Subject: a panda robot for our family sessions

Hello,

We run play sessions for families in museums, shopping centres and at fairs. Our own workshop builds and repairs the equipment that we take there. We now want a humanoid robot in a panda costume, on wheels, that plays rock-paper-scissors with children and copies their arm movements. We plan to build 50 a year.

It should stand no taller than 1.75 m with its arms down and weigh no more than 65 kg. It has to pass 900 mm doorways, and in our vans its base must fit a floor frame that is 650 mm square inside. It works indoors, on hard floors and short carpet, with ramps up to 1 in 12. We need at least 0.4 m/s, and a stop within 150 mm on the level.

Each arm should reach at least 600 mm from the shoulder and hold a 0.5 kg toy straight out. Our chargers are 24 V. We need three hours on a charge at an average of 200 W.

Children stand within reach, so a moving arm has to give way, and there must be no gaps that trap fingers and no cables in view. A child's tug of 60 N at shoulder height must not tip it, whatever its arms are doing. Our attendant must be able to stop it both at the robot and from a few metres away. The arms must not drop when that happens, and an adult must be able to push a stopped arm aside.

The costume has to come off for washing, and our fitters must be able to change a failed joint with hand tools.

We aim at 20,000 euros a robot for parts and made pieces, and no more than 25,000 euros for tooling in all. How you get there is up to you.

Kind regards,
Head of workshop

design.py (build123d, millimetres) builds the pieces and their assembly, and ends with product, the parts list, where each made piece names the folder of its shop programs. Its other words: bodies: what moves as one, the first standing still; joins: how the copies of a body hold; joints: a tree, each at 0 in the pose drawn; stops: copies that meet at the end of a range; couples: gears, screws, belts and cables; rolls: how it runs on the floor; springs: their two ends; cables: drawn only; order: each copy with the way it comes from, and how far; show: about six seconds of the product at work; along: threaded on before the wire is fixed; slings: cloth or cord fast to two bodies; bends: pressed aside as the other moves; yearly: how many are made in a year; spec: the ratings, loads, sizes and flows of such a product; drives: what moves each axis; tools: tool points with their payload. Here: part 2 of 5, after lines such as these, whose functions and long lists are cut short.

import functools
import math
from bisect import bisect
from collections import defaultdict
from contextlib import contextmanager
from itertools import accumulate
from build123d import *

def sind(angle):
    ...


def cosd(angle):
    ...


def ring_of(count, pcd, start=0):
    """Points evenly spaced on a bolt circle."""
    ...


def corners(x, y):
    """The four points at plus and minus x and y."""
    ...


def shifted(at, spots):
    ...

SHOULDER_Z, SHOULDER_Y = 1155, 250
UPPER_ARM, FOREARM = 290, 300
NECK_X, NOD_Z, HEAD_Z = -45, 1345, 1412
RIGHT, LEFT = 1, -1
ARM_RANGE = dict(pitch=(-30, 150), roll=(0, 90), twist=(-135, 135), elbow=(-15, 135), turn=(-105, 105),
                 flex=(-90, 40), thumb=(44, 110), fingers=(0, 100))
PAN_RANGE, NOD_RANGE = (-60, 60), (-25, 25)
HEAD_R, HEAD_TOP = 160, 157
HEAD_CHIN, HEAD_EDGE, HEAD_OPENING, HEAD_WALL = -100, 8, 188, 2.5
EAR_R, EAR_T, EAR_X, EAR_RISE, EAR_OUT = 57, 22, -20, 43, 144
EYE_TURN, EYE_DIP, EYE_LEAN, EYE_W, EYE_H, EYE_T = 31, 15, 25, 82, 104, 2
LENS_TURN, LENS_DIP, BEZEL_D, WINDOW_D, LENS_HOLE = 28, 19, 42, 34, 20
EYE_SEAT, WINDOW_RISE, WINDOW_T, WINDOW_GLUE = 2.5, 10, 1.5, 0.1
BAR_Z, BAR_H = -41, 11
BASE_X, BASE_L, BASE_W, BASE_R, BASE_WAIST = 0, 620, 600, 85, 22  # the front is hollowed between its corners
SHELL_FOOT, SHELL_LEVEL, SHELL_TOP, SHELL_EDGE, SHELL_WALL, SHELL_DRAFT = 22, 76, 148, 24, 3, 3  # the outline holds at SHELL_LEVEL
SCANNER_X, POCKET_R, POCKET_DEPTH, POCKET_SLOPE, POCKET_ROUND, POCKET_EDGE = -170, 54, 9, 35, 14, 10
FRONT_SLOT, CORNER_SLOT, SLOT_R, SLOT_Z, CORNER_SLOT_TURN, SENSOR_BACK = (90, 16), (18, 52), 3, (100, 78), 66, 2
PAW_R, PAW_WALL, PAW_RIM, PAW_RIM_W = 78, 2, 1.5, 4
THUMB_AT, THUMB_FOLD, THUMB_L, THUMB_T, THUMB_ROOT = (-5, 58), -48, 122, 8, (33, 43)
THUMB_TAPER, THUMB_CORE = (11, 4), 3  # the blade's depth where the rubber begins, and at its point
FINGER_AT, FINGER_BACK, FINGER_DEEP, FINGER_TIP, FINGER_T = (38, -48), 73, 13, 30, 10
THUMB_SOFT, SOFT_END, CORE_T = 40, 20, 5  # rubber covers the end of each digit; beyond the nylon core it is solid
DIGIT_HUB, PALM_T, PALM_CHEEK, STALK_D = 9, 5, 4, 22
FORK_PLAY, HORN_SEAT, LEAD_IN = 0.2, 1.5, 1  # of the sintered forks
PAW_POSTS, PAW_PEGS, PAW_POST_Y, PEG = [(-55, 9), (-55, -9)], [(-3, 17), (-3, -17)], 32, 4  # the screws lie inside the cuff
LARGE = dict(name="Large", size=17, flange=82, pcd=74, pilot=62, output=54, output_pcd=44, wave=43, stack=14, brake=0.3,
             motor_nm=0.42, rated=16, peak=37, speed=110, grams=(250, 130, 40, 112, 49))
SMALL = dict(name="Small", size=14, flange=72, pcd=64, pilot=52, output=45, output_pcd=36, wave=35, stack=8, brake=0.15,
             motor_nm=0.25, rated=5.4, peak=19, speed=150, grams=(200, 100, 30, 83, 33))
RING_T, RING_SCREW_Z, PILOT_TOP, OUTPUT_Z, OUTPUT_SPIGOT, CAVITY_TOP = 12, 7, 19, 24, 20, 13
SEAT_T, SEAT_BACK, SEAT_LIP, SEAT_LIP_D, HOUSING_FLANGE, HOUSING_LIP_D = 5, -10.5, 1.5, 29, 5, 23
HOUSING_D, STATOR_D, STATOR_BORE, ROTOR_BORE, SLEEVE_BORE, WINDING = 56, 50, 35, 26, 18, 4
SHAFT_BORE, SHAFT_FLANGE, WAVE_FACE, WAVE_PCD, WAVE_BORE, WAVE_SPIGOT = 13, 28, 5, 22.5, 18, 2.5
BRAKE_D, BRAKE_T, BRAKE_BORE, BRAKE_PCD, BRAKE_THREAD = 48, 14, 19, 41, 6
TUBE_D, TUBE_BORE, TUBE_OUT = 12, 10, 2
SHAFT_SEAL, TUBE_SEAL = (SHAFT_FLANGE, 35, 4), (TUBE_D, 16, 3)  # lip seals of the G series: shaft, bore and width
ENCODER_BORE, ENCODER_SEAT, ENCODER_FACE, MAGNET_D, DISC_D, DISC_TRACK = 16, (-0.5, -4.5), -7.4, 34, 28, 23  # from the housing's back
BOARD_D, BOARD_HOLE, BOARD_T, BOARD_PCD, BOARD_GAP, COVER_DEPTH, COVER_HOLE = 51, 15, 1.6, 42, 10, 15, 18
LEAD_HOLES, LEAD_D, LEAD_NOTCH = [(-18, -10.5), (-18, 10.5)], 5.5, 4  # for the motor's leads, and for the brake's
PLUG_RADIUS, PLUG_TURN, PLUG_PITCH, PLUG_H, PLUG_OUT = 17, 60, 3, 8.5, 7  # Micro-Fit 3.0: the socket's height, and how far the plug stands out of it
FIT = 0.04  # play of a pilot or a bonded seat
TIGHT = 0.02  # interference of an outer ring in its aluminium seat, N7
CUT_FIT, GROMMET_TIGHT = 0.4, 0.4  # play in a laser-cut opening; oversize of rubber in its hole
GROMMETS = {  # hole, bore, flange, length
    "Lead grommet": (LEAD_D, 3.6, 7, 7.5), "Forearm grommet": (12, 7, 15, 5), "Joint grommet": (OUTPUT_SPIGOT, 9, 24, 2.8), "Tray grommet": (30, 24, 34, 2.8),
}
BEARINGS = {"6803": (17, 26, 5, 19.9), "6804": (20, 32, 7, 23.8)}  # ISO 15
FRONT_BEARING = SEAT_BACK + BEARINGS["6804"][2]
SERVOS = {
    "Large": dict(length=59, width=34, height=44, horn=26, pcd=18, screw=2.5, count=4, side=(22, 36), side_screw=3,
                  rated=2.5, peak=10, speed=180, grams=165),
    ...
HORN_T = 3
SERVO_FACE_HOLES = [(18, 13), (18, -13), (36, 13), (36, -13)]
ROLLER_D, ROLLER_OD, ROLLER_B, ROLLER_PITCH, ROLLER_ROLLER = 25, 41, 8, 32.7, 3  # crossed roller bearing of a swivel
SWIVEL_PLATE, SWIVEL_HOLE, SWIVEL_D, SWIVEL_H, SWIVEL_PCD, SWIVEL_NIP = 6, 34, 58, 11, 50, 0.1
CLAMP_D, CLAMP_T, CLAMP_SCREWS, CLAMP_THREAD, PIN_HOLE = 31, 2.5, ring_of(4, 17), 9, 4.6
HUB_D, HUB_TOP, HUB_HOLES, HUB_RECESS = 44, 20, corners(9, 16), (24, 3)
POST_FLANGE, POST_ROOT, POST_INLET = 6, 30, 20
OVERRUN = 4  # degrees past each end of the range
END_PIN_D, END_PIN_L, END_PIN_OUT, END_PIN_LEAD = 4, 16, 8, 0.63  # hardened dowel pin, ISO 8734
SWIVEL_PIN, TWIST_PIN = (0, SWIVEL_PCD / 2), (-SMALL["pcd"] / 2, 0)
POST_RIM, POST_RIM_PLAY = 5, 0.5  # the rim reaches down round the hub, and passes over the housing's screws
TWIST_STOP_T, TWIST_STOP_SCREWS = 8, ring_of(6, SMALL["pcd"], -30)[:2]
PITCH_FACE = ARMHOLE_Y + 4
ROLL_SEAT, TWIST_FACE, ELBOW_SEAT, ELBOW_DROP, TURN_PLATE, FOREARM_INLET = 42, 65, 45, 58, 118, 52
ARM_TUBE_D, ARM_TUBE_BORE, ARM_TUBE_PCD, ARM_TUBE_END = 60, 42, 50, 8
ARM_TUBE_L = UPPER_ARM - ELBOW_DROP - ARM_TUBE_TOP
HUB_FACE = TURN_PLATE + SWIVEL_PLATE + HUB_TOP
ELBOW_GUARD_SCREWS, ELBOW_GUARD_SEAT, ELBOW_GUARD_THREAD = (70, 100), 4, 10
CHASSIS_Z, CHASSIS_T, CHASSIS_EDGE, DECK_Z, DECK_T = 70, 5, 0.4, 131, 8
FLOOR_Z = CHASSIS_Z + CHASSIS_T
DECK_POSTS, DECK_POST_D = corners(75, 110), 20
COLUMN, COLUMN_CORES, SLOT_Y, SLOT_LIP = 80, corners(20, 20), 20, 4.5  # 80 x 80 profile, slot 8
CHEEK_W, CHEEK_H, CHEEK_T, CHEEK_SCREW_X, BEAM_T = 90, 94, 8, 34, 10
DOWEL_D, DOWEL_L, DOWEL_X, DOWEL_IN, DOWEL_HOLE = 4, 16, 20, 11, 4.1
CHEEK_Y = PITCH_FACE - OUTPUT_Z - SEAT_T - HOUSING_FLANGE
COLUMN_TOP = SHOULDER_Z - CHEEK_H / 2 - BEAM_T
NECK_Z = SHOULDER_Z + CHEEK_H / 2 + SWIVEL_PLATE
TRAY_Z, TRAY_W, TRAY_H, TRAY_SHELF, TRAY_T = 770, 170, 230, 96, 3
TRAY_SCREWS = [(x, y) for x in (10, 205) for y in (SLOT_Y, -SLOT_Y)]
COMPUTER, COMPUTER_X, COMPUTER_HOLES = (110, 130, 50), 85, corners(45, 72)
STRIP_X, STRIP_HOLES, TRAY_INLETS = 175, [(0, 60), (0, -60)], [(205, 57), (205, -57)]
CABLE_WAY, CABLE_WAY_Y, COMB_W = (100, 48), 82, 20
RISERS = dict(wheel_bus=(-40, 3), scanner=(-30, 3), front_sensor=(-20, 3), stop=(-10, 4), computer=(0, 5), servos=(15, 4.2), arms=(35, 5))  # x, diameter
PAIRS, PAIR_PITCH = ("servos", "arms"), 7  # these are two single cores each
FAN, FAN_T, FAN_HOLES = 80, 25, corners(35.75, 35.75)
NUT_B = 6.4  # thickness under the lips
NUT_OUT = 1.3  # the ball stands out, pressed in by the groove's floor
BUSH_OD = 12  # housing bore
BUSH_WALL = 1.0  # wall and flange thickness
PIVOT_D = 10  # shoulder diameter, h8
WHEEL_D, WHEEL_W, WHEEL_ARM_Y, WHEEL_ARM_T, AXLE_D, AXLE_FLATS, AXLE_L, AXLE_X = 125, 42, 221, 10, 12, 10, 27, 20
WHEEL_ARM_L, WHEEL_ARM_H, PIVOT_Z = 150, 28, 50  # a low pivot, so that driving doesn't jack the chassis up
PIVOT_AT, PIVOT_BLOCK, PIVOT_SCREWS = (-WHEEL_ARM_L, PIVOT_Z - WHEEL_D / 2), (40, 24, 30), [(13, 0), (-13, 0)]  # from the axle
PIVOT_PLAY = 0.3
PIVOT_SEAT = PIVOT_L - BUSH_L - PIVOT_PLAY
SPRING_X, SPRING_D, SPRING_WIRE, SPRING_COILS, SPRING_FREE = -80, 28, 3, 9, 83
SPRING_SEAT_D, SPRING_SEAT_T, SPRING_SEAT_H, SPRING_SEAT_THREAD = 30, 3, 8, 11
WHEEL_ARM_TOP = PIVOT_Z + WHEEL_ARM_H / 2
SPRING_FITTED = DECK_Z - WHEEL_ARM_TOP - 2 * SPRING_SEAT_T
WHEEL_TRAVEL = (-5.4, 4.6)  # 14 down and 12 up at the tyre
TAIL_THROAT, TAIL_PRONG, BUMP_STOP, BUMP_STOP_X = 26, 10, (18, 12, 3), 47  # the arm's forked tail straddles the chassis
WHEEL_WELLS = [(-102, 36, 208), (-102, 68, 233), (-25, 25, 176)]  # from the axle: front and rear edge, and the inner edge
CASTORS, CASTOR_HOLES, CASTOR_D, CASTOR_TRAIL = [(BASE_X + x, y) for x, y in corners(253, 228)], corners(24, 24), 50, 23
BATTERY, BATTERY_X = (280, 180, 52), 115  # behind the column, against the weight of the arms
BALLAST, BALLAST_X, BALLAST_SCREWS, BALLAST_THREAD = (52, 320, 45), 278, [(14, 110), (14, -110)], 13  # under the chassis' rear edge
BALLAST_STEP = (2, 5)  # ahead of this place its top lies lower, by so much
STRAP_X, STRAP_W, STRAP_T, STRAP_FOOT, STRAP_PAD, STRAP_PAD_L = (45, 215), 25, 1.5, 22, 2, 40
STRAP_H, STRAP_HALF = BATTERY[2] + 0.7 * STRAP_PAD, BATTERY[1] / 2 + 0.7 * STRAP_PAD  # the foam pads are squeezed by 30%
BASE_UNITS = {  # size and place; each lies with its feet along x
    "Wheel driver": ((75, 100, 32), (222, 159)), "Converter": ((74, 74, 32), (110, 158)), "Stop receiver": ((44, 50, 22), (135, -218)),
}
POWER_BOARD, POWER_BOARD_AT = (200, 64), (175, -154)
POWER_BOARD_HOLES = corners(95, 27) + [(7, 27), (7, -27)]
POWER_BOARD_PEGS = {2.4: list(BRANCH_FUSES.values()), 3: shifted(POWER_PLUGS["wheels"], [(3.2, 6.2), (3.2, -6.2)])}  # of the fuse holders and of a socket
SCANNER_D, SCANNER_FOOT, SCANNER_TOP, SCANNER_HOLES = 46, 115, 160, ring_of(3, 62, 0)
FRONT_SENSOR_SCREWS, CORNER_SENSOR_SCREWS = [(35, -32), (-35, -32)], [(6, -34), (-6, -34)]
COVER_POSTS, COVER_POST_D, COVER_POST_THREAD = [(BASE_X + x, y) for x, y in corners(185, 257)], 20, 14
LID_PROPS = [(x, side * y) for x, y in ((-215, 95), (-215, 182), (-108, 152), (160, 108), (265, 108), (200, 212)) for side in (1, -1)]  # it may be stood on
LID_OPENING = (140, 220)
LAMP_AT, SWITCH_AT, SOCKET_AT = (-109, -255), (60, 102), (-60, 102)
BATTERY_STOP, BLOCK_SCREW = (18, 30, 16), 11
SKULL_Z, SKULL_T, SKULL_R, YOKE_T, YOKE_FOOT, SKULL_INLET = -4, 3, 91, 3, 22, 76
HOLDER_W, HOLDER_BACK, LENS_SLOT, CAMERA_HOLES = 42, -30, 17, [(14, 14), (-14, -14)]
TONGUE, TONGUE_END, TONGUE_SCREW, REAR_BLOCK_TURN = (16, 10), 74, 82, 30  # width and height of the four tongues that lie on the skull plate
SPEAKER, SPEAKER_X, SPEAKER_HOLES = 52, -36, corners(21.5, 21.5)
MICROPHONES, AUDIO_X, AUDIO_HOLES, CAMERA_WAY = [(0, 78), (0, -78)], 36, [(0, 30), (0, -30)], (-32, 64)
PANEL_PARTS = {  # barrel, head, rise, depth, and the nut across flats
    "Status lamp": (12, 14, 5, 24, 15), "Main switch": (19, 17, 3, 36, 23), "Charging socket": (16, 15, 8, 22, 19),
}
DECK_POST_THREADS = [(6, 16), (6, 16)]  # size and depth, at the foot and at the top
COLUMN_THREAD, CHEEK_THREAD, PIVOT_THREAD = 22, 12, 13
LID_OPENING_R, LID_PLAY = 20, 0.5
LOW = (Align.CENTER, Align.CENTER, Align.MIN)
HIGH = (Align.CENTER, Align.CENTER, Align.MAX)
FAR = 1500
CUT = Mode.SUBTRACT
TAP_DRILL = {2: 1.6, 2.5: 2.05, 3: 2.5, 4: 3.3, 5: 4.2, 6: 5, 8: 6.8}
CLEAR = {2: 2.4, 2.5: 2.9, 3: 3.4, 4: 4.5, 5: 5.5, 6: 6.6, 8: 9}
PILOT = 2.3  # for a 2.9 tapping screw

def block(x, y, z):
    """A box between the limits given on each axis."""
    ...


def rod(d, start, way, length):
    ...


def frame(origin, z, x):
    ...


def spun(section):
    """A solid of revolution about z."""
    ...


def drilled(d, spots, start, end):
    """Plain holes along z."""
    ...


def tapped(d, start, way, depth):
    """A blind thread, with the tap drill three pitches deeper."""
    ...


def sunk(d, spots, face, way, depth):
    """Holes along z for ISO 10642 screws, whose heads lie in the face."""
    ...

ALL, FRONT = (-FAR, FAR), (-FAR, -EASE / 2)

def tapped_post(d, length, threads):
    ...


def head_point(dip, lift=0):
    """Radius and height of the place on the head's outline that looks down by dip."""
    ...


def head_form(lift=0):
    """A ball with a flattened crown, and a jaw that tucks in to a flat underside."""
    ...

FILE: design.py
def on_head(turn, dip):
    """A frame on the face, so many degrees round from its middle and down from its widest line: z looks out, y up."""
    spot = head_point(dip)
    return Rot(0, 0, -turn) * frame((-spot.X, 0, spot.Y), (-cosd(dip), 0, -sind(dip)), (0, -1, 0))


def through_face(d, turn):
    return on_head(turn, LENS_DIP) * rod(d, (0, 0, -40), (0, 0, 1), 60)


def make_head_shell():
    """One seamless hollow shell. It is lowered over the skull plate."""
    with BuildPart() as shell:
        add(head_form())
        add(head_form(-HEAD_WALL), mode=CUT)
        add(drilled(HEAD_OPENING, [(0, 0)], HEAD_CHIN - 1, HEAD_CHIN + 2 * HEAD_WALL), mode=CUT)
        add([through_face(LENS_HOLE, side * LENS_TURN) for side in (RIGHT, LEFT)], mode=CUT)
    return shell.part


def eye_outline(side, grow=0):
    with BuildPart() as prism:
        with BuildSketch(Plane(on_head(side * EYE_TURN, EYE_DIP))):
            Ellipse(EYE_W / 2 + grow, EYE_H / 2 + grow, rotation=-side * EYE_LEAN)
        extrude(amount=40, both=True)
    return prism.part


def eye_patch(side):
    """A black oval that leans toward the nose, with a flat seat for the eye."""
    with BuildPart() as patch_part:
        add(head_form(EYE_T))
        add(eye_outline(side), mode=Mode.INTERSECT)
        add(on_head(side * LENS_TURN, LENS_DIP) * rod(BEZEL_D, (0, 0, -6), (0, 0, 1), 6 + EYE_SEAT))
        add(head_form(0.1), mode=CUT)
        add(through_face(LENS_HOLE, side * LENS_TURN), mode=CUT)
    return patch_part.part


def make_right_eye_patch():
    return eye_patch(RIGHT)


def make_left_eye_patch():
    return eye_patch(LEFT)


def bezel_section():
    return [(WINDOW_D + 1, 0), (BEZEL_D, 0), (BEZEL_D, 4.5, 1.2), (WINDOW_D + 1, 4.5, 0.5)]


def make_eye_bezel():
    with BuildPart() as bezel:
        add(spun(bezel_section()))
    return bezel.part


def window_form(less=0):
    """The ball that the eye is a cap of."""
    radius = (WINDOW_D ** 2 / 4 + WINDOW_RISE ** 2) / (2 * WINDOW_RISE)
    return Pos(0, 0, WINDOW_RISE - radius) * Solid.make_sphere(radius - less)


def make_eye_window():
    """A half-silvered dome, which the camera looks through."""
    with BuildPart() as window:
        add(window_form())
        add([window_form(WINDOW_T), block(ALL, ALL, (-FAR, 0))], mode=CUT)
    return window.part


def make_face_bar():
    """The black strip between the eyes."""
    with BuildPart() as bar:
        add(head_form(EYE_T))
        add(block((-FAR, -100), (-70, 70), (BAR_Z - BAR_H / 2, BAR_Z + BAR_H / 2)), mode=Mode.INTERSECT)
        add(head_form(0.1), mode=CUT)
        for side in (RIGHT, LEFT):
            add([eye_outline(side, 0.3), through_face(BEZEL_D + 0.6, side * LENS_TURN)], mode=CUT)
    return bar.part


def ear_place(side):
    return Rot(side * (EAR_RISE - 90), 0, 0)


def make_right_ear():
    """It stands along z from the head's origin, a flattened ball that is hollow toward the head."""
    with BuildPart() as ear:
        for less, mode in ((0, Mode.ADD), (3, CUT)):
            with BuildSketch(Plane.XY.offset(EAR_OUT)) as section:
                with Locations((EAR_X, 0)):
                    Ellipse(EAR_T - less, EAR_R - less)
                Rectangle(FAR, FAR, align=(Align.CENTER, Align.MAX), mode=CUT)
            revolve(section.sketch, Axis((0, 0, EAR_OUT), (1, 0, 0)), mode=mode)
        add(ear_place(RIGHT).inverse() * head_form(0.1), mode=CUT)
    return ear.part


def make_left_ear():
    return mirror(make_right_ear(), Plane.XZ)


def tongue():
    """It reaches in from the shell and lies on the skull plate, which is screwed to it from below."""
    foot, (width, height) = SKULL_Z + SKULL_T, TONGUE
    with BuildPart() as bar:
        add(block((-HEAD_R, -TONGUE_END), (-width / 2, width / 2), (foot, foot + height)))
        add(drilled(PILOT, [(-TONGUE_SCREW, 0)], foot, foot + height), mode=CUT)
    return bar.part


def make_camera_holder():
    """Bonded behind an eye. The lens slides up into its slot."""
    lens = on_head(0, LENS_DIP)
    with BuildPart() as holder:
        add(block((-HEAD_R, -100), (-HOLDER_W / 2, HOLDER_W / 2), (-48, SKULL_Z + SKULL_T + TONGUE[1] + 4)))
        add(lens * block(ALL, ALL, (-FAR, HOLDER_BACK)), mode=CUT)
        add(tongue())
        add(head_form(-HEAD_WALL - 0.15), mode=Mode.INTERSECT)
        add([through_face(LENS_SLOT, 0), lens * block((-LENS_SLOT / 2, LENS_SLOT / 2), (-FAR, 0), (HOLDER_BACK, 0))], mode=CUT)
        add([lens * hole for hole in drilled(1.7, CAMERA_HOLES, HOLDER_BACK, HOLDER_BACK + 7)], mode=CUT)
    return holder.part


def make_shell_block():
    """Bonded in the back of the head."""
    foot = SKULL_Z + SKULL_T
    with BuildPart() as lug:
        add(tongue())
        add(block((-HEAD_R, 14 - HEAD_R), (-16, 16), (foot, foot + 28)))
        add(head_form(-HEAD_WALL - 0.15), mode=Mode.INTERSECT)
    return lug.part


def skull_screws():
    """Where the camera holders and the shell blocks are screwed to the skull plate."""
    return [(end * TONGUE_SCREW * cosd(turn), side * TONGUE_SCREW * sind(turn)) for end, turn in ((-1, LENS_TURN), (1, REAR_BLOCK_TURN)) for side in (1, -1)]


def yoke_screws():
    return corners(9, SERVOS["Large"]["height"] / 2 + HORN_T + YOKE_FOOT)


def make_skull_plate():
    with BuildPart() as plate:
        with BuildSketch(Plane.XY.offset(SKULL_Z)):
            Circle(SKULL_R)
            with Locations(*corners(*CAMERA_WAY)):
                Circle(10, mode=CUT)
            with Locations((SKULL_INLET, 0)):
                Circle(GROMMETS["Joint grommet"][0] / 2, mode=CUT)
            with Locations((SPEAKER_X, 0)):
                Circle(SPEAKER / 2 - 2, mode=CUT)
            with Locations(*MICROPHONES):
                Circle(4.95, mode=CUT)
            with Locations(*skull_screws(), *yoke_screws()):
                Circle(CLEAR[3] / 2, mode=CUT)
            with Locations(*[(SPEAKER_X + x, y) for x, y in SPEAKER_HOLES], *[(AUDIO_X + x, y) for x, y in AUDIO_HOLES]):
                Circle(3 / 2, mode=CUT)
        extrude(amount=SKULL_T)
    return plate.part


# ================================================================ base cover
def base_outline(less=0):
    """Four round corners; between the front two, one shallow hollow arc."""
    (x, y), radius = (BASE_L / 2 - BASE_R, BASE_W / 2 - BASE_R), BASE_R - less
    turn = 2 * math.degrees(math.atan2(BASE_WAIST, y))
    with BuildSketch() as outline:
        with BuildLine():
            for side in (1, -1):
                cheek = CenterArc((BASE_X - x, side * y), radius, side * 90, side * (90 + turn))
                corner = CenterArc((BASE_X + x, side * y), radius, side * 90, -side * 90)
                Line(cheek @ 0, corner @ 0)
            front, rear = cheek @ 1, corner @ 1
            ThreePointArc(front, (BASE_X - BASE_L / 2 + BASE_WAIST + less, 0), (front.X, -front.Y))
            Line(rear, (rear.X, -rear.Y))
        make_face()
    return outline.sketch


def wall_lean(z):
    """How far the cover's wall lies inside the outline at that height."""
    return (z - SHELL_LEVEL) * math.tan(math.radians(SHELL_DRAFT))


def cover_form(less=0):
    """The cover as a solid: leaning walls, a full round edge, and a soft dish that opens forward for the scanner."""
    top, foot = SHELL_TOP - less, SHELL_FOOT - 10
    floor, radius = top - POCKET_DEPTH, POCKET_R + less * math.tan(math.radians(POCKET_SLOPE / 2))
    with BuildPart() as form:
        with BuildSketch(Plane.XY.offset(foot)):
            add(base_outline(less + wall_lean(foot)))
        extrude(amount=top - foot, taper=SHELL_DRAFT)
        fillet(form.edges().group_by(Axis.Z)[-1], SHELL_EDGE - less)
        with BuildPart(mode=CUT) as dish:
            with BuildSketch(Plane.XY.offset(floor)):
                with Locations((SCANNER_X - BASE_R, 0)):
                    SlotCenterToCenter(2 * BASE_R, 2 * radius)
            extrude(amount=20, taper=POCKET_SLOPE - 90)
            fillet(dish.edges().group_by(Axis.Z)[0], POCKET_ROUND + less)
        fillet(form.edges(Select.NEW), POCKET_EDGE - less)
    return form.part


def slot_places():
    """On the cover's outer face, at the middle of the front slot and of each corner slot: z looks out, y up."""
    places = [frame((BASE_X - BASE_L / 2 + BASE_WAIST + wall_lean(SLOT_Z[0]), 0, SLOT_Z[0]), (-1, 0, 0), (0, -1, 0))]
    for side in (RIGHT, LEFT):
        way = Vector(-cosd(CORNER_SLOT_TURN), side * sind(CORNER_SLOT_TURN), 0)
        centre = Vector(BASE_X - BASE_L / 2 + BASE_R, side * (BASE_W / 2 - BASE_R), SLOT_Z[1])
        places.append(frame(centre + way * (BASE_R - wall_lean(SLOT_Z[1])), way, Vector(0, 0, 1).cross(way)))
    return places


def sensor_place(side=0):
    """Behind the front slot, or behind that side's corner slot."""
    return slot_places()[side] * Pos(0, 0, -SENSOR_BACK * abs(side))


def panel_places():
    """The lamp stands in the cover's top; switch and socket are in its rear wall"""
    rear = lambda y, z: frame((BASE_X + BASE_L / 2 - wall_lean(z), y, z), (cosd(SHELL_DRAFT), 0, sind(SHELL_DRAFT)), (0, 1, 0))
    return {"Status lamp": Pos(*LAMP_AT, SHELL_TOP), "Main switch": rear(*SWITCH_AT), "Charging socket": rear(*SOCKET_AT)}


def make_base_cover():
    """One shell with no seam and no screw outside. It lifts up the column, for the battery and the fuses."""
    with BuildPart() as cover:
        add(cover_form())
        add([cover_form(SHELL_WALL), block(ALL, ALL, (0, SHELL_FOOT))], mode=CUT)
        with BuildSketch(Plane.XY.offset(SHELL_TOP)):
            RectangleRounded(*LID_OPENING, LID_OPENING_R)
            with Locations((SCANNER_X, 0)):
                Circle(SCANNER_D / 2 + 1)
        extrude(amount=-SHELL_EDGE, mode=CUT)
        for place, slot in zip(slot_places(), (FRONT_SLOT, CORNER_SLOT, CORNER_SLOT)):
            with BuildSketch(Plane(place)):
                RectangleRounded(*slot, SLOT_R)
            extrude(amount=3 * SHELL_WALL, both=True, mode=CUT)
        for name, place in panel_places().items():
            add([place * hole for hole in drilled(PANEL_PARTS[name][0] + LID_PLAY, [(0, 0)], 1, -2 * SHELL_WALL)], mode=CUT)
    return cover.part


def make_cover_post():
    """Bonded under the cover's top, and screwed to the chassis from below."""
    return tapped_post(COVER_POST_D, SHELL_TOP - SHELL_WALL - FLOOR_Z, [(5, COVER_POST_THREAD)])


def make_battery_stop():
    length, width, height = BATTERY_STOP
    with BuildPart() as lug:
        Box(length, width, height, align=(Align.MIN, Align.CENTER, Align.MIN))
        add(drilled(CLEAR[4], [(BLOCK_SCREW, 0)], 0, height), mode=CUT)
    return lug.part


# ================================================================ chassis and frame
def foot_holes(size):
    """The four screws in the foot of a bought box."""
    return corners(size[0] / 2 - 6, size[1] / 2 + 5)


def unit_screws(name):
    size, at = BASE_UNITS[name]
    return shifted(at, [(y, x) for x, y in foot_holes(size)])


def strap_screws():
    return [(x, side * (BATTERY[1] / 2 + STRAP_FOOT - 6)) for x in STRAP_X for side in (1, -1)]


def pivot_block_at(side):
    return (AXLE_X + PIVOT_AT[0], side * (WHEEL_ARM_Y - BUSH_WALL - PIVOT_PLAY / 2 - PIVOT_BLOCK[1] / 2))


def sensor_screws():
    feet = [(0, FRONT_SENSOR_SCREWS), (RIGHT, CORNER_SENSOR_SCREWS), (LEFT, CORNER_SENSOR_SCREWS)]
    return [tuple((sensor_place(side) * Pos(x, 0, z)).position)[:2] for side, screws in feet for x, z in screws]


def battery_stop_places():
    return [frame((BATTERY_X + end * (BATTERY[0] / 2 + 0.2), 0, FLOOR_Z), (0, 0, 1), (end, 0, 0)) for end in (1, -1)]


def chassis_threads():
    blocks = [tuple((place * Pos(BLOCK_SCREW, 0)).position)[:2] for place in battery_stop_places()]
    return {
        5: LID_PROPS,
        4: [*blocks, *strap_screws(), *[spot for name in BASE_UNITS for spot in unit_screws(name)]],
        3: [*sensor_screws(), *shifted((SCANNER_X, 0), SCANNER_HOLES), *shifted(POWER_BOARD_AT, POWER_BOARD_HOLES)],
    }


def open_rims(face):
    """The chassis' edges that a hand meets: its outline, and the two air openings."""
    return [face.outer_wire(), *face.inner_wires().sort_by(SortBy.LENGTH)[-2:]]


def make_chassis():
    with BuildPart() as chassis:
        with BuildSketch(Plane.XY.offset(CHASSIS_Z)):
            add(base_outline(SHELL_WALL + 1))
            for front, rear, inner in WHEEL_WELLS:  # for arm and spring, for the tyre, and for axle nut and motor cable
                with Locations(*[(AXLE_X + (front + rear) / 2, side * BASE_W / 2) for side in (1, -1)]):
                    RectangleRounded(rear - front, BASE_W - 2 * inner, 6, mode=CUT)
            for side in (RIGHT, LEFT):  # corner sensors
                spot = sensor_place(side).position
                with Locations(Pos(spot.X, spot.Y) * Rot(0, 0, -side * CORNER_SLOT_TURN)):
                    RectangleRounded(54, 26, 2, mode=CUT)
            with Locations(*[(BATTERY_X + x, 0) for x in (-70, 70)]):  # air for the battery's underside
                RectangleRounded(80, 110, 20, mode=CUT)
            with Locations(*DECK_POSTS, *[spot for side in (1, -1) for spot in shifted(pivot_block_at(side), PIVOT_SCREWS)],
                           *[spot for at in CASTORS for spot in shifted(at, CASTOR_HOLES)], *shifted((BALLAST_X, 0), BALLAST_SCREWS)):
                Circle(CLEAR[6] / 2, mode=CUT)
            with Locations(*COVER_POSTS):
                Circle(CLEAR[5] / 2, mode=CUT)
            for d, spots in chassis_threads().items():
                with Locations(*spots):
                    Circle(d / 2, mode=CUT)
        extrude(amount=CHASSIS_T)
        chamfer([edge for wire in open_rims(chassis.faces().sort_by(Axis.Z)[0]) for edge in wire.edges()], CHASSIS_EDGE)
    return chassis.part


def make_ballast():
    """A steel bar between the rear castors, against both arms held ahead. Its step clears the studs that end under the chassis."""
    with BuildPart() as bar:
        Box(*BALLAST, align=HIGH)
        add(block((-FAR, BALLAST_STEP[0]), ALL, (-BALLAST_STEP[1], FAR)), mode=CUT)
        add([tapped(6, (x, y, 0), (0, 0, -1), BALLAST_THREAD) for x, y in BALLAST_SCREWS], mode=CUT)
    return bar.part


def make_deck_post():
    return tapped_post(DECK_POST_D, DECK_Z - FLOOR_Z, DECK_POST_THREADS)


def spring_at(side):
    return (AXLE_X + SPRING_X, side * (WHEEL_ARM_Y + WHEEL_ARM_T / 2))


def make_deck():
    """It bridges the battery, carries the column, and its wings take the wheel springs."""
    with BuildPart() as deck:
        with BuildSketch(Plane.XY.offset(DECK_Z)) as outline:
            Rectangle(2 * DECK_POSTS[0][0] + 26, 2 * DECK_POSTS[0][1] + 26)
            with Locations((spring_at(1)[0], 0)):
                Rectangle(2 * (DECK_POSTS[0][0] + 13 + spring_at(1)[0]), 2 * spring_at(1)[1] + SPRING_SEAT_D)
            fillet(outline.vertices(), 10)
            with Locations((0, CABLE_WAY_Y), (0, -CABLE_WAY_Y)):
                RectangleRounded(*CABLE_WAY, COMB_W / 2, mode=CUT)
            with Locations(*DECK_POSTS):
                Circle(CLEAR[6] / 2, mode=CUT)
            with Locations(spring_at(1), spring_at(-1)):
                Circle(5 / 2, mode=CUT)
        extrude(amount=DECK_T)
        add(sunk(8, COLUMN_CORES, DECK_Z, 1, DECK_T), mode=CUT)
    return deck.part


def make_cable_comb():
    """Firm foam in a cable way of the deck. The cables are pushed in through its slits, and hang in it clear of the metal."""
    with BuildPart() as comb:
        with BuildSketch():
            SlotOverall(CABLE_WAY[0] - 0.1, COMB_W - 0.1)
            for name, (x, d) in RISERS.items():
                with Locations(*[(x + k * PAIR_PITCH / 2, 0) for k in ((1, -1) if name in PAIRS else (0,))]):
                    Circle(d / 2, mode=CUT)
                    Rectangle(1, COMB_W, align=(Align.CENTER, Align.MAX), mode=CUT)
        extrude(amount=DECK_T / 2, both=True)
    return comb.part


def column_section():
    """Outline and hollows of the slotted profile, without its four screw ports."""
    h, quarter = COLUMN / 2, []
    for y in (-SLOT_Y, SLOT_Y):
        slot = [(0, 4.1), (SLOT_LIP, 4.1), (SLOT_LIP, 10), (6.5, 10), (SLOT_LIP + NUT_B + NUT_OUT, 4)]
        quarter += [(h - x, y - w) for x, w in slot] + [(h - x, y + w) for x, w in slot[::-1]]
    around = lambda points: [(x * cosd(a) - y * sind(a), x * sind(a) + y * cosd(a)) for a in (0, 90, 180, 270) for x, y in points]
    room = around([(25, -13), (32.5, -7), (37, -7), (37, 7), (32.5, 7), (25, 13), (13, 13)])
    pockets = around([(32.5, 32.5), (37.5, 32.5), (37.5, 37.5), (32.5, 37.5)])
    return around([(h, 2 - h), *quarter, (h, h - 2)]), [room, *(pockets[k:k + 4] for k in (0, 4, 8, 12))]


def make_column():
    outline, hollows = column_section()
    length = COLUMN_TOP - DECK_Z - DECK_T
    with BuildPart() as column:
        with BuildSketch():
            Polygon(*outline, align=None)
            for hollow in hollows:
                Polygon(*hollow, align=None, mode=CUT)
            with Locations(*COLUMN_CORES):
                Circle(TAP_DRILL[8] / 2, mode=CUT)
        extrude(amount=length)
        add(drilled(8, COLUMN_CORES, 0, COLUMN_THREAD) + drilled(8, COLUMN_CORES, length - COLUMN_THREAD, length), mode=CUT)
    return column.part


def cheek_screws():
    return corners(CHEEK_SCREW_X, CHEEK_Y - CHEEK_T / 2)


def cheek_dowels():
    return corners(DOWEL_X, CHEEK_Y - CHEEK_T / 2)


def make_shoulder_beam():
    with BuildPart() as beam:
        with BuildSketch():
            RectangleRounded(CHEEK_W, 2 * CHEEK_Y + 4, 4)
            with Locations((0, 75), (0, -75)):  # cable ways
                RectangleRounded(50, 66, 12, mode=CUT)
            with Locations(*COLUMN_CORES):
                Circle(CLEAR[8] / 2, mode=CUT)
            with Locations(*cheek_screws()):
                Circle(CLEAR[4] / 2, mode=CUT)
            with Locations(*cheek_dowels()):
                Circle(DOWEL_HOLE / 2, mode=CUT)
        extrude(amount=BEAM_T)
    return beam.part


def make_shoulder_cheek():
    """It takes a pitch module; z = 0 is the face that the module's flange seats on."""
    with BuildPart() as cheek:
        Box(CHEEK_W, CHEEK_H, CHEEK_T, align=HIGH)
        add(spun([(0, 0), (HOUSING_D + 1, 0), (HOUSING_D, -0.5), (HOUSING_D, -CHEEK_T), (0, -CHEEK_T)]), mode=CUT)
        add(drilled(3, ring_of(6, LARGE["pcd"]), 0, -CHEEK_T), mode=CUT)
        add([tapped(4, (x, y, -CHEEK_T / 2), (0, -y, 0), CHEEK_THREAD) for x, y in corners(CHEEK_SCREW_X, CHEEK_H / 2)], mode=CUT)
        add([rod(DOWEL_D - TIGHT, (x, y, -CHEEK_T / 2), (0, -y, 0), DOWEL_IN + 1) for x, y in corners(DOWEL_X, CHEEK_H / 2)], mode=CUT)
    return cheek.part


def make_neck_plate():
    """z = 0 is its top, on the neck's axis."""
    with BuildPart() as plate:
        with BuildSketch():
            with Locations((-NECK_X, 0)):
                RectangleRounded(CHEEK_W, 2 * CHEEK_Y + 4, 4)
            Circle(SWIVEL_D / 2 + 4)
            Circle(SWIVEL_HOLE / 2, mode=CUT)
            with Locations((-NECK_X, 72), (-NECK_X, -72)):  # cable ways
                RectangleRounded(50, 64, 12, mode=CUT)
            with Locations(*shifted((-NECK_X, 0), cheek_screws())):
                Circle(CLEAR[4] / 2, mode=CUT)
            with Locations(*shifted((-NECK_X, 0), cheek_dowels())):
                Circle(DOWEL_HOLE / 2, mode=CUT)
            with Locations(*ring_of(6, SWIVEL_PCD)):
                Circle(3 / 2, mode=CUT)
        extrude(amount=-SWIVEL_PLATE)
        add(sunk(3, SERVO_FACE_HOLES, 0, -1, SWIVEL_PLATE), mode=CUT)
    return plate.part


def prong(angle, z):
    """The two ends of the prong's face that lies flat at the height z when the wheel arm has swung by that angle."""
    px, py = PIVOT_AT
    swung = lambda x, y: (px + x * cosd(angle) + y * sind(angle), py - x * sind(angle) + y * cosd(angle))
    return [swung(x - px, z - PIVOT_Z) for x in (TAIL_THROAT, BUMP_STOP_X + BUMP_STOP[0] / 2 + 4)]


def make_wheel_arm():
    """In the x-y plane, about the axle: pivot and spring seat ahead, the forked tail behind."""
    px, top = PIVOT_AT[0] - WHEEL_ARM_H / 2, WHEEL_ARM_TOP - WHEEL_D / 2
    upper, lower = prong(WHEEL_TRAVEL[0], FLOOR_Z + BUMP_STOP[2]), prong(WHEEL_TRAVEL[1], CHASSIS_Z - BUMP_STOP[2])
    with BuildPart() as arm:
        with BuildSketch() as outline:
            Polygon((px, top - WHEEL_ARM_H), (lower[1][0], top - WHEEL_ARM_H), *lower[::-1], *upper, (upper[1][0], upper[1][1] + TAIL_PRONG),
                    (8, upper[1][1] + TAIL_PRONG), (-40, top), (px, top), align=None)
            fillet(outline.vertices(), 3)
            with Locations(PIVOT_AT):
                Circle(BUSH_OD / 2, mode=CUT)
        extrude(amount=WHEEL_ARM_T)
        with BuildSketch():  # the hub motor's axle has two flats
            Circle((AXLE_D + CUT_FIT) / 2)
            Rectangle(AXLE_FLATS + CUT_FIT, 2 * AXLE_D, mode=Mode.INTERSECT)
        extrude(amount=WHEEL_ARM_T, mode=CUT)
        add(tapped(5, (SPRING_X, top, WHEEL_ARM_T / 2), (0, -1, 0), SPRING_SEAT_THREAD), mode=CUT)
    return arm.part


def make_bump_stop():
    """Rubber, above and below the chassis, where the tail meets it."""
    with BuildPart() as pad:
        Box(*BUMP_STOP, align=LOW)
    return pad.part


def spring_seat_section():
    spigot = SPRING_D - 2 * SPRING_WIRE - 1
    return [(CLEAR[5], 0), (SPRING_SEAT_D, 0, 0.4), (SPRING_SEAT_D, SPRING_SEAT_T, 0.4), (spigot, SPRING_SEAT_T), (spigot, SPRING_SEAT_H, 1), (CLEAR[5], SPRING_SEAT_H)]


def make_spring_seat():
    with BuildPart() as seat:
        add(spun(spring_seat_section()))
    return seat.part


def make_pivot_block():
    """It hangs under the chassis. The pivot's shoulder stands in a seat, so that its thread isn't bent; each face has one, for either wheel."""
    length, width, height = PIVOT_BLOCK
    axle = CHASSIS_Z - PIVOT_Z
    with BuildPart() as pivot:
        Box(length, width, height, align=LOW)
        add(rod(8, (0, -width / 2, axle), (0, 1, 0), width), mode=CUT)
        add([rod(PIVOT_D, (0, side * width / 2, axle), (0, -side, 0), PIVOT_SEAT) for side in (1, -1)], mode=CUT)
        add([tapped(6, (x, y, 0), (0, 0, 1), PIVOT_THREAD) for x, y in PIVOT_SCREWS], mode=CUT)
    return pivot.part


def make_wheel_spring():
    with BuildPart() as spring:
        Cylinder(SPRING_D / 2, SPRING_FITTED, align=LOW)
        Cylinder(SPRING_D / 2 - SPRING_WIRE, SPRING_FITTED, align=LOW, mode=CUT)
    return spring.part


def make_battery_strap():
    """A hat section across the battery, bent to an inside radius of one thickness."""
    t, half, top = STRAP_T, STRAP_HALF, STRAP_H
    with BuildPart() as strap:
        with BuildSketch(Plane.YZ) as section:
            right = [(half + STRAP_FOOT, 0), (half + STRAP_FOOT, t), (half + t, t), (half + t, top + t)]
            inside = [(half, top), (half, 0)]
            Polygon(*right, *[(-y, z) for y, z in right[::-1]], *[(-y, z) for y, z in inside[::-1]], *inside, align=None)
            for radius, spots in ((t, [(half + t, t), (half, top)]), (2 * t, [(half, 0), (half + t, top + t)])):
                fillet([v for v in section.vertices() if any(math.dist((abs(v.X), v.Y), p) < 0.01 for p in spots)], radius)
        extrude(amount=STRAP_W / 2, both=True)
        add(drilled(CLEAR[4] + 0.5, [(0, y) for _, y in strap_screws()[:2]], 0, t), mode=CUT)
    return strap.part


def make_strap_pad():
    with BuildPart() as pad:
        Box(STRAP_W, STRAP_PAD_L, STRAP_PAD, align=LOW)
    return pad.part


# ================================================================ bent brackets
# The first leg lies on z = 0 about the origin and bends up at x = reach; the second leg's centre is at z = rise.
# Each leg has an end diameter, holes that the laser cuts and holes that are drilled after bending, as (diameter, places);
# on the second leg, places count from its centre away from the bend.
def output_holes(size):
    return [(OUTPUT_SPIGOT, [(0, 0)]), (CLEAR[3], ring_of(6, size["output_pcd"], 30)), (3.1, [(-size["output_pcd"] / 2, 0)])]


PITCH_BRACKET = dict(t=8, r=12, width=60, reach=ROLL_SEAT, rise=SHOULDER_Y - PITCH_FACE, ends=(78, 86),
                     cut=([], [(LARGE["pilot"] + CUT_FIT, [(0, 0)])]),
                     drilled=(output_holes(LARGE), [(3, ring_of(6, LARGE["pcd"], 30))]))
ROLL_BRACKET = dict(t=8, r=12, width=54, reach=TWIST_FACE - 8, rise=ROLL_SEAT + OUTPUT_Z - RING_T + 8, ends=(54, 54),
                    cut=([], []), drilled=(output_holes(LARGE), output_holes(SMALL) + [(END_PIN_D - TIGHT, [TWIST_PIN])]))
ELBOW_BRACKET = dict(t=6, r=9, width=54, reach=ELBOW_SEAT, rise=ELBOW_DROP, ends=(ARM_TUBE_D, 76),
                     cut=([(ARM_TUBE_BORE - 2, [(0, 0)])], [(SMALL["pilot"] + CUT_FIT, [(0, 0)])]),
                     drilled=([(CLEAR[3], ring_of(6, ARM_TUBE_PCD, 30))], [(3, ring_of(6, SMALL["pcd"], 30))]))
FOREARM_BRACKET = dict(t=SWIVEL_PLATE, r=9, width=54, reach=TURN_PLATE, rise=ELBOW_SEAT + OUTPUT_Z - RING_T + SWIVEL_PLATE,
                       ends=(54, 60), cut=([(GROMMETS["Forearm grommet"][0], [(FOREARM_INLET, 0)])], [(SWIVEL_HOLE, [(0, 0)])]),
                       drilled=(output_holes(SMALL), [(3, ring_of(6, SWIVEL_PCD))]))
HEAD_YOKE = dict(t=YOKE_T, r=4, width=32, reach=HEAD_Z + SKULL_Z - YOKE_T - NOD_Z, rise=YOKE_FOOT, ends=(32, (8, 32)),
                 cut=([], []), drilled=([(CLEAR[2.5], ring_of(4, SERVOS["Large"]["pcd"], 45))], [(3, [(0, 9), (0, -9)])]))
TRAY = dict(t=TRAY_T, r=4, width=TRAY_W, reach=TRAY_H, rise=TRAY_SHELF / 2 + 10, ends=((0.1, TRAY_W), (TRAY_SHELF / 2, TRAY_W)),
            cut=([(CLEAR[5], TRAY_SCREWS), (GROMMETS["Tray grommet"][0], TRAY_INLETS)], [(FAN - 4, [(0, 0)]), (CLEAR[4], FAN_HOLES)]),
            drilled=([(3, shifted((COMPUTER_X, 0), COMPUTER_HOLES) + shifted((STRIP_X, 0), STRIP_HOLES))], []))


def bracket_leg(spec, k):
    """Leg k in the flat, about its centre, from its free end to the start of the bend."""
    straight = spec["reach"] - spec["r"] if k == 0 else spec["rise"] - spec["t"] - spec["r"]
    way, end = 1 - 2 * k, spec["ends"][k]
    with BuildSketch() as leg:
        with Locations((way * straight / 2, 0)):
            Rectangle(straight, spec["width"])
        if isinstance(end, tuple):  # a square end
            with Locations((-way * end[0] / 2, 0)):
                Rectangle(*end)
            fillet(leg.vertices().group_by(Axis.X)[0 if k == 0 else -1], 4)
        else:
            Circle(end / 2)
            with Locations((way * (straight + FAR / 2), 0)):
                Rectangle(FAR, FAR, mode=CUT)
        for d, spots in spec["cut"][k]:
            with Locations(*spots):
                Circle(d / 2, mode=CUT)
    return leg.sketch


def second_leg(spec):
    """The frame on the second leg's inner face: x away from the bend, z toward the first leg's centre."""
    return frame((spec["reach"], 0, spec["rise"]), (-1, 0, 0), (0, 0, 1))


def bracket(spec):
    t, r = spec["t"], spec["r"]
    with BuildPart() as bent:
        extrude(bracket_leg(spec, 0), t, dir=(0, 0, 1))
        with BuildSketch(Plane.XZ):
            with Locations((spec["reach"] - r, t + r)):
                Circle(r + t)
                Circle(r, mode=CUT)
                Rectangle(FAR, FAR, align=(Align.MIN, Align.MAX), mode=Mode.INTERSECT)
        extrude(amount=spec["width"] / 2, both=True)
        extrude(second_leg(spec) * bracket_leg(spec, 1), t, dir=(1, 0, 0))
        for place, holes in zip((Pos(0, 0, t), second_leg(spec)), spec["drilled"]):
            for d, spots in holes:
                add([place * hole for hole in drilled(d, spots, 0, -t)], mode=CUT)
    return bent.part

def make_pitch_bracket():
    return bracket(PITCH_BRACKET)


def make_roll_bracket():
    return bracket(ROLL_BRACKET)


def stop_arc(inside, outside, pcd, span):
    """Part of a ring, centred on +x. A pin that starts from -x on that pitch circle meets its ends just past the joint's range."""
    half = 180 - span[1] - OVERRUN - math.degrees(math.asin(END_PIN_D / pcd))
    with BuildSketch() as arc:
        Circle(outside / 2)
        Circle(inside / 2, mode=CUT)
        Polygon((0, 0), *[(outside * cosd(k * half / 2), outside * sind(k * half / 2)) for k in range(-2, 3)], align=None, mode=Mode.INTERSECT)
    return arc.sketch


def make_twist_stop():
    """It lies round the twist reducer's pilot, under two of its flange screws, and meets the pin in the roll bracket."""
    inside = SMALL["pilot"] + CUT_FIT
    with BuildPart() as stop:
        with BuildSketch() as outline:
            add(stop_arc(inside, 2 * SMALL["pcd"] - inside, SMALL["pcd"], ARM_RANGE["twist"]))
            fillet(outline.vertices(), 1)
            with Locations(*TWIST_STOP_SCREWS):
                Circle(CLEAR[3] / 2, mode=CUT)
        extrude(amount=TWIST_STOP_T)
    return stop.part


def make_elbow_bracket():
    return bracket(ELBOW_BRACKET)


def forearm_swivel():
    """The swivel's frame on the forearm bracket's outer face."""
    return second_leg(FOREARM_BRACKET) * Rot(0, 180, 0) * Pos(0, 0, SWIVEL_PLATE)


def guard_threads():
    """In both edges of the forearm bracket: where each begins, and its way."""
    half, middle = FOREARM_BRACKET["width"] / 2, FOREARM_BRACKET["t"] / 2
    return [((x, side * half, middle), (0, -side, 0)) for x in ELBOW_GUARD_SCREWS for side in (1, -1)]


def make_forearm_bracket():
    with BuildPart() as bent:
        add(bracket(FOREARM_BRACKET))
        add([forearm_swivel() * hole for hole in sunk(3, SERVO_FACE_HOLES, 0, -1, SWIVEL_PLATE)], mode=CUT)
        add([tapped(3, start, way, ELBOW_GUARD_THREAD) for start, way in guard_threads()], mode=CUT)
    return bent.part


def make_head_yoke():
    return bracket(HEAD_YOKE)


def make_electronics_tray():
    return bracket(TRAY)


def arm_tube_section():
    """From the twist module's flange, on z = 0, down to the elbow bracket."""
    top, wall, end = SMALL["flange"], HOUSING_D + 0.04, -ARM_TUBE_L
    return [(wall, 0, 0.5), (top, 0, 0.5), (top, -8, 0.5), (ARM_TUBE_D, -8), (ARM_TUBE_D, end, 0.5), (ARM_TUBE_BORE, end, 0.5),
            (ARM_TUBE_BORE, end + ARM_TUBE_END), (wall, end + ARM_TUBE_END)]


def make_arm_tube():
    with BuildPart() as tube:
        add(spun(arm_tube_section()))
        add(drilled(3, ring_of(6, SMALL["pcd"], 30), 0, -8), mode=CUT)
        add(drilled(3, ring_of(6, ARM_TUBE_PCD), -ARM_TUBE_L, ARM_TUBE_END - ARM_TUBE_L), mode=CUT)
    return tube.part


# ================================================================ joint modules
def levels(size):
    """Heights in a module: top and foot of the stator's stack, both faces of the rear wall, and the board's face."""
    top = SEAT_BACK - BRAKE_T - 1.5 - WINDING
    foot = top - size["stack"]
    wall = foot - WINDING - 1.5
    return top, foot, wall, wall - 8, wall - 8 - BOARD_GAP


def seat_section(size):
    spigot, bearing, (_, seal, width) = size["output"] + 4 - FIT, BEARINGS["6804"][1] - TIGHT, SHAFT_SEAL
    return [(seal, SEAT_LIP, 0.4), (spigot, SEAT_LIP, 0.4), (spigot, 0), (size["flange"], 0, 0.4), (size["flange"], -SEAT_T, 0.4),
            (STATOR_D - FIT, -SEAT_T), (STATOR_D - FIT, SEAT_BACK, 0.4), (bearing, SEAT_BACK, 0.4), (bearing, FRONT_BEARING), (SEAT_LIP_D, FRONT_BEARING),
            (SEAT_LIP_D, SEAT_LIP - width), (seal, SEAT_LIP - width)]


def bearing_seat(size):
    """The plate between reducer and motor. It holds the rotor's fixed bearing, the brake, and the seal that keeps the grease from them."""
    with BuildPart() as seat:
        add(spun(seat_section(size)))
        add(drilled(CLEAR[3], ring_of(6, size["pcd"], 30) + ring_of(3, size["pcd"]), 0, -SEAT_T), mode=CUT)
        add([tapped(2.5, (x, y, SEAT_BACK), (0, 0, 1), BRAKE_THREAD) for x, y in ring_of(3, BRAKE_PCD)], mode=CUT)
    return seat.part


def housing_section(size):
    """The rear bearing slides in its seat, against the wave washer: the rotor draws out as one group."""
    _, foot, wall, back, _ = levels(size)
    flange, bearing, body = -SEAT_T - HOUSING_FLANGE, BEARINGS["6803"][1] + FIT, HOUSING_D - FIT
    return [(STATOR_D, -SEAT_T, 0.5), (size["flange"], -SEAT_T, 0.4), (size["flange"], flange, 0.4), (body, flange), (body, back, 0.5),
            (HOUSING_LIP_D, back, 0.3), (HOUSING_LIP_D, wall - 5.6), (bearing, wall - 5.6), (bearing, wall, 0.4), (STATOR_D - 2.4, wall),
            (STATOR_D - 2.4, foot), (STATOR_D, foot)]


def motor_housing(size):
    _, _, wall, back, _ = levels(size)
    with BuildPart() as housing:
        add(spun(housing_section(size)))
        add(drilled(CLEAR[3], ring_of(6, size["pcd"], 30), -SEAT_T, -SEAT_T - HOUSING_FLANGE), mode=CUT)
        add(drilled(3, ring_of(3, size["pcd"]), -SEAT_T, -SEAT_T - HOUSING_FLANGE), mode=CUT)
        add(drilled(3, ring_of(3, BOARD_PCD), wall, back) + drilled(LEAD_D, LEAD_HOLES, wall, back), mode=CUT)
    return housing.part


def shaft_section(size):
    top, _, wall, back, _ = levels(size)
    front, rear, ring = BEARINGS["6804"][0] + 0.01, BEARINGS["6803"][0] + 0.01, ENCODER_BORE - FIT
    nose, under, (step, end), (_, seal, width) = WAVE_FACE + WAVE_SPIGOT, FRONT_BEARING + 0.6, (back + z for z in ENCODER_SEAT), TUBE_SEAL
    return [(seal, nose, 0.3), (WAVE_BORE - FIT, nose, 0.3), (WAVE_BORE - FIT, WAVE_FACE), (SHAFT_FLANGE, WAVE_FACE, 0.3), (SHAFT_FLANGE, under, 1),
            (23, under), (23, FRONT_BEARING), (front, FRONT_BEARING), (front, SEAT_BACK, 0.3), (BRAKE_BORE - FIT, SEAT_BACK),
            (BRAKE_BORE - FIT, top), (SLEEVE_BORE - FIT, top), (SLEEVE_BORE - FIT, wall), (rear, wall), (rear, step, 0.2),
            (ring, step), (ring, end, 0.3), (SHAFT_BORE, end), (SHAFT_BORE, nose - width), (seal, nose - width)]


def rotor_shaft(size):
    with BuildPart() as shaft:
        add(spun(shaft_section(size)))
        add([tapped(2.5, (x, y, WAVE_FACE), (0, 0, -1), 4) for x, y in ring_of(3, WAVE_PCD)], mode=CUT)
    return shaft.part


def sleeve_section(size):
    top, foot, *_ = levels(size)
    seat, collar = ROTOR_BORE - FIT, ROTOR_BORE + 3
    return [(SLEEVE_BORE, top, 0.3), (seat, top, 0.4), (seat, foot), (collar, foot, 0.3), (collar, foot - 2, 0.3), (SLEEVE_BORE, foot - 2, 0.3)]


def rotor_sleeve(size):
    """It carries the magnet ring, whose bore is wider than the front bearing's."""
    with BuildPart() as sleeve:
        add(spun(sleeve_section(size)))
    return sleeve.part


def cable_tube(size):
    """It turns with the output, shields the cables from the rotor, and carries the output's code disc. It is bonded on a centring mandrel."""
    with BuildPart() as tube:
        with BuildSketch(Plane.XY.offset(OUTPUT_Z)):
            Circle(TUBE_D / 2)
            Circle(TUBE_BORE / 2, mode=CUT)
        extrude(amount=levels(size)[4] - TUBE_OUT - OUTPUT_Z)
    return tube.part


def make_large_seat():
    return bearing_seat(LARGE)


def make_small_seat():
    return bearing_seat(SMALL)


def make_large_housing():
    return motor_housing(LARGE)


def make_small_housing():
    return motor_housing(SMALL)


def make_large_shaft():
    return rotor_shaft(LARGE)


def make_small_shaft():
    return rotor_shaft(SMALL)


def make_large_rotor_sleeve():
    return rotor_sleeve(LARGE)


def make_small_rotor_sleeve():
    return rotor_sleeve(SMALL)


def make_large_cable_tube():
    return cable_tube(LARGE)


def make_small_cable_tube():
    return cable_tube(SMALL)


def make_module_cover():
    """z = 0 is the board's front face. Three bosses clamp the board, and the skirt reaches the housing."""
    outside = HOUSING_D - 1
    with BuildPart() as cover:
        add(spun([(outside - 3, BOARD_GAP - 0.3), (outside, BOARD_GAP - 0.3), (outside, -COVER_DEPTH, 1), (COVER_HOLE, -COVER_DEPTH, 0.5),
                  (COVER_HOLE, 1.5 - COVER_DEPTH, 0.5), (outside - 3, 1.5 - COVER_DEPTH)]))
        add(drilled(8.4, ring_of(3, BOARD_PCD), -BOARD_T, 1 - COVER_DEPTH))
        add(drilled(6.2, ring_of(3, BOARD_PCD), -4, -COVER_DEPTH) + drilled(CLEAR[3], ring_of(3, BOARD_PCD), 0, -4), mode=CUT)
        with BuildSketch(Plane.XY.offset(-COVER_DEPTH)):  # windows for the two bus plugs and the motor's, and for its leads
            with PolarLocations(PLUG_RADIUS + 0.5, 3, PLUG_TURN):
                Rectangle(12, 17)
            with Locations((LEAD_HOLES[0][0], 0)):
                SlotOverall(2 * LEAD_HOLES[1][1] + 10, 7, rotation=90)
        extrude(amount=2, mode=CUT)
    return cover.part


def make_driver_board():
    """Its plugs stand on top, toward the cover; the angle sensor and the read head look down at magnet ring and code disc."""
    with BuildPart() as board:
        with BuildSketch():
            Circle(BOARD_D / 2)
            Circle(BOARD_HOLE / 2, mode=CUT)
            for x, y in LEAD_HOLES:
                SlotCenterPoint((1.5 * x, 1.5 * y), (x, y), LEAD_NOTCH, mode=CUT)
            with Locations(*ring_of(3, BOARD_PCD)):
                Circle(3.2 / 2, mode=CUT)
        extrude(amount=BOARD_T)
    return board.part


def make_power_board():
    with BuildPart() as board:
        with BuildSketch():
            Rectangle(*POWER_BOARD)
            for d, spots in {3.2: POWER_BOARD_HOLES, **POWER_BOARD_PEGS}.items():
                with Locations(*spots):
                    Circle(d / 2, mode=CUT)
        extrude(amount=BOARD_T)
    return board.part


# ================================================================ swivels of neck and forearm: z = 0 is the plate's face
def swivel_section():
    """It stands a little clear of the plate, so that its screws clamp the bearing's split outer ring."""
    seat, lip = ROLLER_OD + TIGHT, SWIVEL_HOLE
    return [(seat, SWIVEL_NIP, 0.4), (SWIVEL_D, SWIVEL_NIP, 0.4), (SWIVEL_D, SWIVEL_H, 0.5), (lip, SWIVEL_H, 0.3), (lip, ROLLER_B), (seat, ROLLER_B)]


def make_swivel_housing():
    with BuildPart() as housing:
        add(spun(swivel_section()))
        add(drilled(CLEAR[3], ring_of(6, SWIVEL_PCD), 0, SWIVEL_H), mode=CUT)
        add(drilled(END_PIN_D - TIGHT, [SWIVEL_PIN], 0, SWIVEL_H), mode=CUT)
    return housing.part


def hub_section():
    seat, under, (recess, deep) = ROLLER_D - TIGHT, HUB_TOP - 6, HUB_RECESS
    return [(8, SWIVEL_NIP), (seat, SWIVEL_NIP, 0.5), (seat, ROLLER_B), (CLAMP_D, ROLLER_B), (CLAMP_D, under), (HUB_D, under, 0.4),
            (HUB_D, HUB_TOP, 0.4), (recess, HUB_TOP, 0.4), (recess, HUB_TOP - deep), (8, HUB_TOP - deep)]


def make_swivel_hub():
    with BuildPart() as hub:
        add(spun(hub_section()))
        add([tapped(3, (x, y, SWIVEL_NIP), (0, 0, 1), CLAMP_THREAD) for x, y in CLAMP_SCREWS], mode=CUT)
        add(drilled(3, HUB_HOLES, HUB_TOP - 6, HUB_TOP), mode=CUT)
    return hub.part


def make_swivel_clamp():
    """It clamps the inner ring to the hub. The heads of four screws in the servo's horn slide into it as driving pins, and pass only torque."""
    with BuildPart() as clamp:
        Cylinder(CLAMP_D / 2, CLAMP_T, align=HIGH)
        add(drilled(PIN_HOLE, horn_holes("Large"), 0, -CLAMP_T) + sunk(3, CLAMP_SCREWS, -CLAMP_T, 1, CLAMP_T), mode=CUT)
    return clamp.part


def servo_post(length, servo, stalk, span, rim_turn):
    """A hollow post from a swivel hub on z = 0 to a servo whose axis lies along y at z = length.
    The ends of the rim on its flange meet the pin in the swivel's housing."""
    spec, spigot, under = SERVOS[servo], HUB_RECESS[0] - 2 * FORK_PLAY, 0.5 - HUB_RECESS[1]
    tail, half, mouth = length - spec["length"] + spec["width"] / 2, spec["width"] / 2 + FORK_PLAY, length - spec["side"][0] + 5
    with BuildPart() as post:
        with BuildSketch(Plane.XY.offset(-POST_RIM)):
            add(stop_arc(POST_ROOT, SWIVEL_D, SWIVEL_PCD, span), rotation=rim_turn)
        extrude(amount=POST_RIM + POST_FLANGE)
        Cylinder(HUB_D / 2 + POST_RIM_PLAY, POST_RIM, align=HIGH, mode=CUT)
        add(spun([(stalk - 6, under), (spigot, under, 0.8), (spigot, 0), (HUB_D, 0), (HUB_D, POST_FLANGE), (POST_ROOT, POST_FLANGE),
                  (POST_ROOT, 0.36 * length), (stalk, 0.47 * length), (stalk, tail - 4), (stalk - 6, tail - 4)]))
        add(block((-half - 3, half + 3), (-stalk / 2 - 1, stalk / 2 + 1), (tail - 5, mouth)))
        add(block((-half, half), ALL, (tail - 0.1, FAR)), mode=CUT)
        chamfer(post.edges().group_by(Axis.Z)[-1].filter_by(Axis.Y).filter_by_position(Axis.X, -half - 0.1, half + 0.1), LEAD_IN)
        add(drilled(stalk - 10, [(0, 0)], 0, tail) + drilled(CLEAR[3], HUB_HOLES, 0, POST_FLANGE), mode=CUT)
        add([rod(CLEAR[3], (-FAR / 2, 0, length - x), (1, 0, 0), FAR) for x in spec["side"]], mode=CUT)
        add(rod(9, (0, 0, POST_INLET), (1, 0, 0), POST_ROOT), mode=CUT)  # the cable's way in
    return post.part


def make_neck_post():
    return servo_post(NOD_Z - NECK_Z - HUB_TOP, "Large", STALK_D + 2, PAN_RANGE, -90)


def make_forearm_spar():
    return servo_post(FOREARM - HUB_FACE, "Medium", STALK_D, ARM_RANGE["turn"], 0)


# ================================================================ paw: x ahead, y toward the thumb, z across
THUMB_PLACE = Pos(*THUMB_AT) * Rot(0, 0, THUMB_FOLD)
FINGER_PLACE = Pos(*FINGER_AT) * Rot(0, 0, 90)
PALM_INSIDE = SERVOS["Medium"]["height"] / 2 + HORN_T + FORK_PLAY
DIGIT_INSIDE = SERVOS["Small"]["height"] / 2 + HORN_T


def horn_holes(servo):
    return ring_of(SERVOS[servo]["count"], SERVOS[servo]["pcd"], 45 if SERVOS[servo]["count"] == 4 else 0)


def horn_seat(servo, inside, side, reach):
    """A cradle on a fork's cheek, open toward -x, which the horn slides into up to its place."""
    radius = SERVOS[servo]["horn"] / 2 + FORK_PLAY
    with BuildPart() as seat:
        with BuildSketch(Plane.XY.offset(side * inside)):
            with Locations((radius / 2, 0)):
                Rectangle(reach - radius / 2, 2 * radius, align=(Align.MIN, Align.CENTER))
            Circle(radius, mode=CUT)
        extrude(amount=-side * HORN_SEAT)
    return seat.part


def fork_mouth(x, inside):
    """The lead-in of a fork whose cheeks end at x."""
    with BuildPart() as wedge:
        with BuildSketch(Plane.XZ):
            Polygon((x, -inside - LEAD_IN), (x + 2 * LEAD_IN, -inside), (x + 2 * LEAD_IN, inside), (x, inside + LEAD_IN), align=None)
        extrude(amount=PAW_R, both=True)
    return wedge.part


def make_palm():
    """A fork on the wrist servo's two horns. Its bridge seats both digit servos."""
    half, small = SERVOS["Small"]["width"] / 2, SERVOS["Small"]
    on_thumb = lambda t, n: tuple((THUMB_PLACE * Pos(t, n)).position)[:2]
    front, start, foot = FINGER_AT[0] - half, small["side"][0] - 4, FINGER_AT[1] + small["side"][0] - 4
    knee = lambda n, x: on_thumb((x - on_thumb(0, n)[0]) / cosd(THUMB_FOLD), n)
    outer = [on_thumb(start, -half), knee(-half, front), (front, foot)]
    inner = [(front - PALM_T, foot), knee(-half - PALM_T, front - PALM_T), on_thumb(start, -half - PALM_T)]
    tail = PAW_POSTS[0][0] - 8
    with BuildPart() as palm:
        with BuildSketch():
            Polygon(*(outer + inner)[::-1], align=None)
        extrude(amount=PALM_INSIDE, both=True)
        for side in (1, -1):
            with BuildSketch(Plane.XY.offset(side * PALM_INSIDE)):
                Polygon(*(outer + [inner[0], (-12, -22), (tail, -14), (tail, 14), (-12, 22), inner[2]])[::-1], align=None)
            extrude(amount=side * PALM_CHEEK)
            add(horn_seat("Medium", PALM_INSIDE, side, 14))
            add(drilled(9, PAW_POSTS + PAW_PEGS, side * PALM_INSIDE, side * PAW_POST_Y))
            add(drilled(PEG, PAW_PEGS, side * PAW_POST_Y, side * (PAW_POST_Y + PEG)))
            add(drilled(PILOT, PAW_POSTS, side * (PAW_POST_Y - 9), side * PAW_POST_Y), mode=CUT)
        add([fork_mouth(tail, PALM_INSIDE) & block(ALL, (-24, 24), ALL), *drilled(CLEAR[2.5], horn_holes("Medium"), -FAR / 2, FAR / 2)], mode=CUT)
        for place, way in ((THUMB_PLACE, -1), (FINGER_PLACE, 1)):
            add([place * rod(CLEAR[2], (x, way * half, 0), (0, way, 0), PALM_T) for x in small["side"]], mode=CUT)
    return palm.part


def thumb_core(play=0):
    """A tongue with a knob, which the rubber is buttoned and glued on."""
    start, knob = THUMB_L - THUMB_SOFT, THUMB_CORE / 2 + 0.5
    with BuildSketch() as core:
        with Locations((start, 0)):
            Rectangle(THUMB_SOFT - SOFT_END - knob, THUMB_CORE + play, align=(Align.MIN, Align.CENTER))
        with Locations((THUMB_L - SOFT_END - knob, 0)):
            Circle(knob + play / 2)
    return core.sketch
